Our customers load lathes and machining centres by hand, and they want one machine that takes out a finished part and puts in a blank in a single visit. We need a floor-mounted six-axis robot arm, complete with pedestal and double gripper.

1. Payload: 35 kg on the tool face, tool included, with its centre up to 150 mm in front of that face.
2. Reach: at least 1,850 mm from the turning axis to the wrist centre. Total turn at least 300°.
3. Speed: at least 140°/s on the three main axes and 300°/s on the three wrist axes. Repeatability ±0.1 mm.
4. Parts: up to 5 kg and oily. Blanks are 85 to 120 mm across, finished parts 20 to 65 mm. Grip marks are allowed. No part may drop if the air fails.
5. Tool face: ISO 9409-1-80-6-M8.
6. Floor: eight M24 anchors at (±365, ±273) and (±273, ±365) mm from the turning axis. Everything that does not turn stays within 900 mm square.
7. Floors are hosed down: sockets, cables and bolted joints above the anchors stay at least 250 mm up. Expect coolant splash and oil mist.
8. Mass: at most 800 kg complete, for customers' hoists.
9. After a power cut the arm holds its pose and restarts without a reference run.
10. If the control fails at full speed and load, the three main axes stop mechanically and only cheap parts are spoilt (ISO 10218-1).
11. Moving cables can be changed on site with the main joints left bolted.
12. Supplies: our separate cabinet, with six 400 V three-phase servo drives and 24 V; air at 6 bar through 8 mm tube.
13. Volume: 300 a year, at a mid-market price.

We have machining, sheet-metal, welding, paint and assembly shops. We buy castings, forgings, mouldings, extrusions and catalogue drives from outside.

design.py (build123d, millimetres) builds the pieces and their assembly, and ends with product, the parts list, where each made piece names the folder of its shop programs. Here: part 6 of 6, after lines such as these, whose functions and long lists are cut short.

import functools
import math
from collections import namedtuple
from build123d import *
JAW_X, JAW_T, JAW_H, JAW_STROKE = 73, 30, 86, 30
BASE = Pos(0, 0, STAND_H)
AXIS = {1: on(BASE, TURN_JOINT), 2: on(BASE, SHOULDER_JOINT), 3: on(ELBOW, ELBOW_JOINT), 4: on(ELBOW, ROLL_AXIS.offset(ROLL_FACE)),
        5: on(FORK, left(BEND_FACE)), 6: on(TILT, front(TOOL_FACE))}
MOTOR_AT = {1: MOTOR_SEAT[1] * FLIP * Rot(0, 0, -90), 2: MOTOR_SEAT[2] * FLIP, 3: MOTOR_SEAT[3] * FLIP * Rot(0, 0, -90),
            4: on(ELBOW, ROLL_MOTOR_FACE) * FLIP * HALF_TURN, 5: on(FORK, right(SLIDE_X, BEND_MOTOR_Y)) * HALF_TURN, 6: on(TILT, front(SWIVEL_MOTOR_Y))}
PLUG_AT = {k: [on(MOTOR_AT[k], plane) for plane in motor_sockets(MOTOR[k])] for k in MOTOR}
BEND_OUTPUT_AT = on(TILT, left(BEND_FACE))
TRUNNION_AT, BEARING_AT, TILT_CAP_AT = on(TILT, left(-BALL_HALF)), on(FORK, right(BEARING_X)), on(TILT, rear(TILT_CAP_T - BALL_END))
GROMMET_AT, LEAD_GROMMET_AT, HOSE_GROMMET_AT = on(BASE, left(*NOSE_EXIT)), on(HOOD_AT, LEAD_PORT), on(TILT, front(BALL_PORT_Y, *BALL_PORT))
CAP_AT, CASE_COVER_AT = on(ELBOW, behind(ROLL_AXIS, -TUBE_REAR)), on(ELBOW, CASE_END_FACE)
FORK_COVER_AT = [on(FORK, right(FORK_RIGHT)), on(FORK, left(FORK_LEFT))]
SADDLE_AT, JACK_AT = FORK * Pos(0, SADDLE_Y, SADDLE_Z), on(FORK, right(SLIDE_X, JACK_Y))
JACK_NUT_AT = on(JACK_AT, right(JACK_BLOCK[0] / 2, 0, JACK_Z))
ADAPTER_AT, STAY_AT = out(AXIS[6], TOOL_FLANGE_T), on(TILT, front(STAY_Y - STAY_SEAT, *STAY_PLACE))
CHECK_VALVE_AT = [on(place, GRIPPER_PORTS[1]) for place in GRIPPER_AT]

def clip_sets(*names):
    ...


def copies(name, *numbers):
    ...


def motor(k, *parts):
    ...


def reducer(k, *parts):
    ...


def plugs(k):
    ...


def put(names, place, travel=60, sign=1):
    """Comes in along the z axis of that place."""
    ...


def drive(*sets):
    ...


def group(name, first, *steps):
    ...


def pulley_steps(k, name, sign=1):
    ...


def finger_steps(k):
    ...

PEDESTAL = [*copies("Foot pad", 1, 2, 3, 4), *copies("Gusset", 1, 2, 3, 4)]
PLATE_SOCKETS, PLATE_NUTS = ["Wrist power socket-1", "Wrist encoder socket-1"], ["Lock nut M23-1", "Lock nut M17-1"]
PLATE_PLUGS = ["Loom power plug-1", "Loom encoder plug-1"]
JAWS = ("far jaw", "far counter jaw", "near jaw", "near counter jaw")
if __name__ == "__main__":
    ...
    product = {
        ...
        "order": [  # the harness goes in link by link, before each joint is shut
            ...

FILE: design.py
            group("tilt housing", "Tilt housing-1", put("Hose grommet-1", HOSE_GROMMET_AT, 25), put("Diamond pin-5", BEND_OUTPUT_AT, 30, -1), put("Stay pin-1", STAY_AT, 40)),
            put("@tilt housing", AXIS[4], 260),
            group("reducer 5", reducer(5, "case", "output", "bearing", "wave generator"), *pulley_steps(3, "Bend pulley-1", -1)),
            put("@reducer 5", AXIS[5], 90, -1), *drive("case 5", "output 5"),
            group("trunnion", "Trunnion-1", put(["Support bearing outer ring-1", "Support bearing inner ring-1"], BEARING_AT)), put("@trunnion", AXIS[5]), *drive("trunnion"),
            put(["Roll clip-1", *copies("Wrist clip", 1, 2), "Earth lug-4"], AXIS[5], 40), *drive(*clip_sets("roll", "fork", "trunnion"), "earth 4"),
            group("motor 5", motor(5), put("Motor slide-1", MOTOR_AT[5]), *drive("motor 5"), *pulley_steps(2, "Bend motor pulley-1")),
            put("@motor 5", MOTOR_AT[5], 210), *drive("slide"), put(plugs(5), PLUG_AT[5][0], 70),
            group("jack", "Jack screw-1", put("Jack nut-1", JACK_NUT_AT, 35, -1), put("Jack block-1", JACK_NUT_AT, 35, -1)), put("@jack", JACK_AT), *drive("jack block"),
            {"put": ["Bend belt-1"], "in_place": "threaded"},  # hooked over the motor's pulley, slid on to the open one, and tensioned by the jack screw
            group("motor 6", motor(6), put(motor(6, "O-ring"), AXIS[6], 40), put("Motor flange-1", AXIS[6]), *drive("motor 6"), put(reducer(6, "wave generator"), AXIS[6]), *drive("shaft 6")),
            put("@motor 6", AXIS[6], 180), group("reducer 6", reducer(6, "case", "output", "bearing"), put(reducer(6, "O-ring"), AXIS[6], 20, -1)),
            put("@reducer 6", AXIS[6], 90), *drive("case 6"), put(plugs(6), PLUG_AT[6][0], 70),
            put("Tilt cap-1", TILT_CAP_AT, 15), *drive("tilt cap"),
            group("tool flange", "Tool flange-1", put("Diamond pin-6", AXIS[6], 30, -1)), put("@tool flange", AXIS[6]), *drive("output 6"),
            *(put(f"Fork cover-{k}", place) for k, place in enumerate(FORK_COVER_AT, 1)), *drive("fork cover 1", "fork cover 2"),
            group("valves", "Elbow plate-1", put("Valve block-1", BASE), *drive("valves"), put("Valve cover-1", BASE), *drive("valve cover")),  # the lines are plugged in before the cover goes on
            put("@valves", BASE), *drive("elbow plate"),
            group("sockets", "Socket plate-1", put(PLATE_SOCKETS, AXIS[4]), put(PLATE_NUTS, CAP_AT), put("Lead gland-2", CAP_AT), *drive("gland 4"), put(PLATE_PLUGS, CAP_AT)),
            put("@sockets", CAP_AT, 170), put("Earth lug-3", CAP_AT, 170), *drive("socket plate", "earth 3"), put("Rear cap-1", CAP_AT), *drive("rear cap"),
            group("adapter", ["Feed-through rotor-1", "Feed-through ring-1"], put("Diamond pin-2", AXIS[6], 30, -1)), put("@adapter", AXIS[6]), *drive("adapter"),
            group("tool", "Gripper bracket-1", put("Diamond pin-7", AXIS[6], 30, -1), put([*copies("Diamond pin", 8, 9), *copies("Small dowel", 1, 2)], AXIS[6], 30),
                  *(put([f"Gripper body-{k}", *copies("Gripper jaw", 2 * k - 1, 2 * k)], AXIS[6]) for k in (1, 2)), *drive("gripper 1", "gripper 2"),
                  *(put(f"Check valve-{k}", place, 15) for k, place in enumerate(CHECK_VALVE_AT, 1)), *(step for k in (1, 2, 3, 4) for step in finger_steps(k))),
            put("@tool", AXIS[6]), *drive("bracket"),
        ],
        "show": [
            {"move": {"axis 1": -45, "axis 2": 42, "axis 3": 8, "axis 5": 1, "far jaw": JAW_STROKE, "far counter jaw": JAW_STROKE}, "seconds": 1.3},
            {"move": {"far jaw": 0, "far counter jaw": 0}, "seconds": 0.4},
            {"move": {"axis 1": 10, "axis 2": -15, "axis 3": 25, "axis 4": 45, "axis 5": 0}, "seconds": 1.1},
            {"move": {"axis 1": 65, "axis 2": 35, "axis 3": -35, "axis 4": 90, "axis 5": -75}, "seconds": 1.1},
            {"move": {"near jaw": -JAW_STROKE, "near counter jaw": -JAW_STROKE}, "seconds": 0.4},
            {"move": {"axis 6": 180}, "seconds": 0.8},
            {"move": {"far jaw": JAW_STROKE, "far counter jaw": JAW_STROKE}, "seconds": 0.4},
            {"move": {**{f"axis {k}": 0 for k in AXIS}, **dict.fromkeys(JAWS, 0)}, "seconds": 1.4},
        ],
        "stands": False, "mounted": PEDESTAL[:4],  # by eight anchors that belong to the floor
        # The mass is an estimate: 400 kg of robot, 205 kg of pedestal and 16 kg of tool.
        "spec": {"grams": 621000, "mates": [["Tool flange-1", "PCD 80"]]},
    }
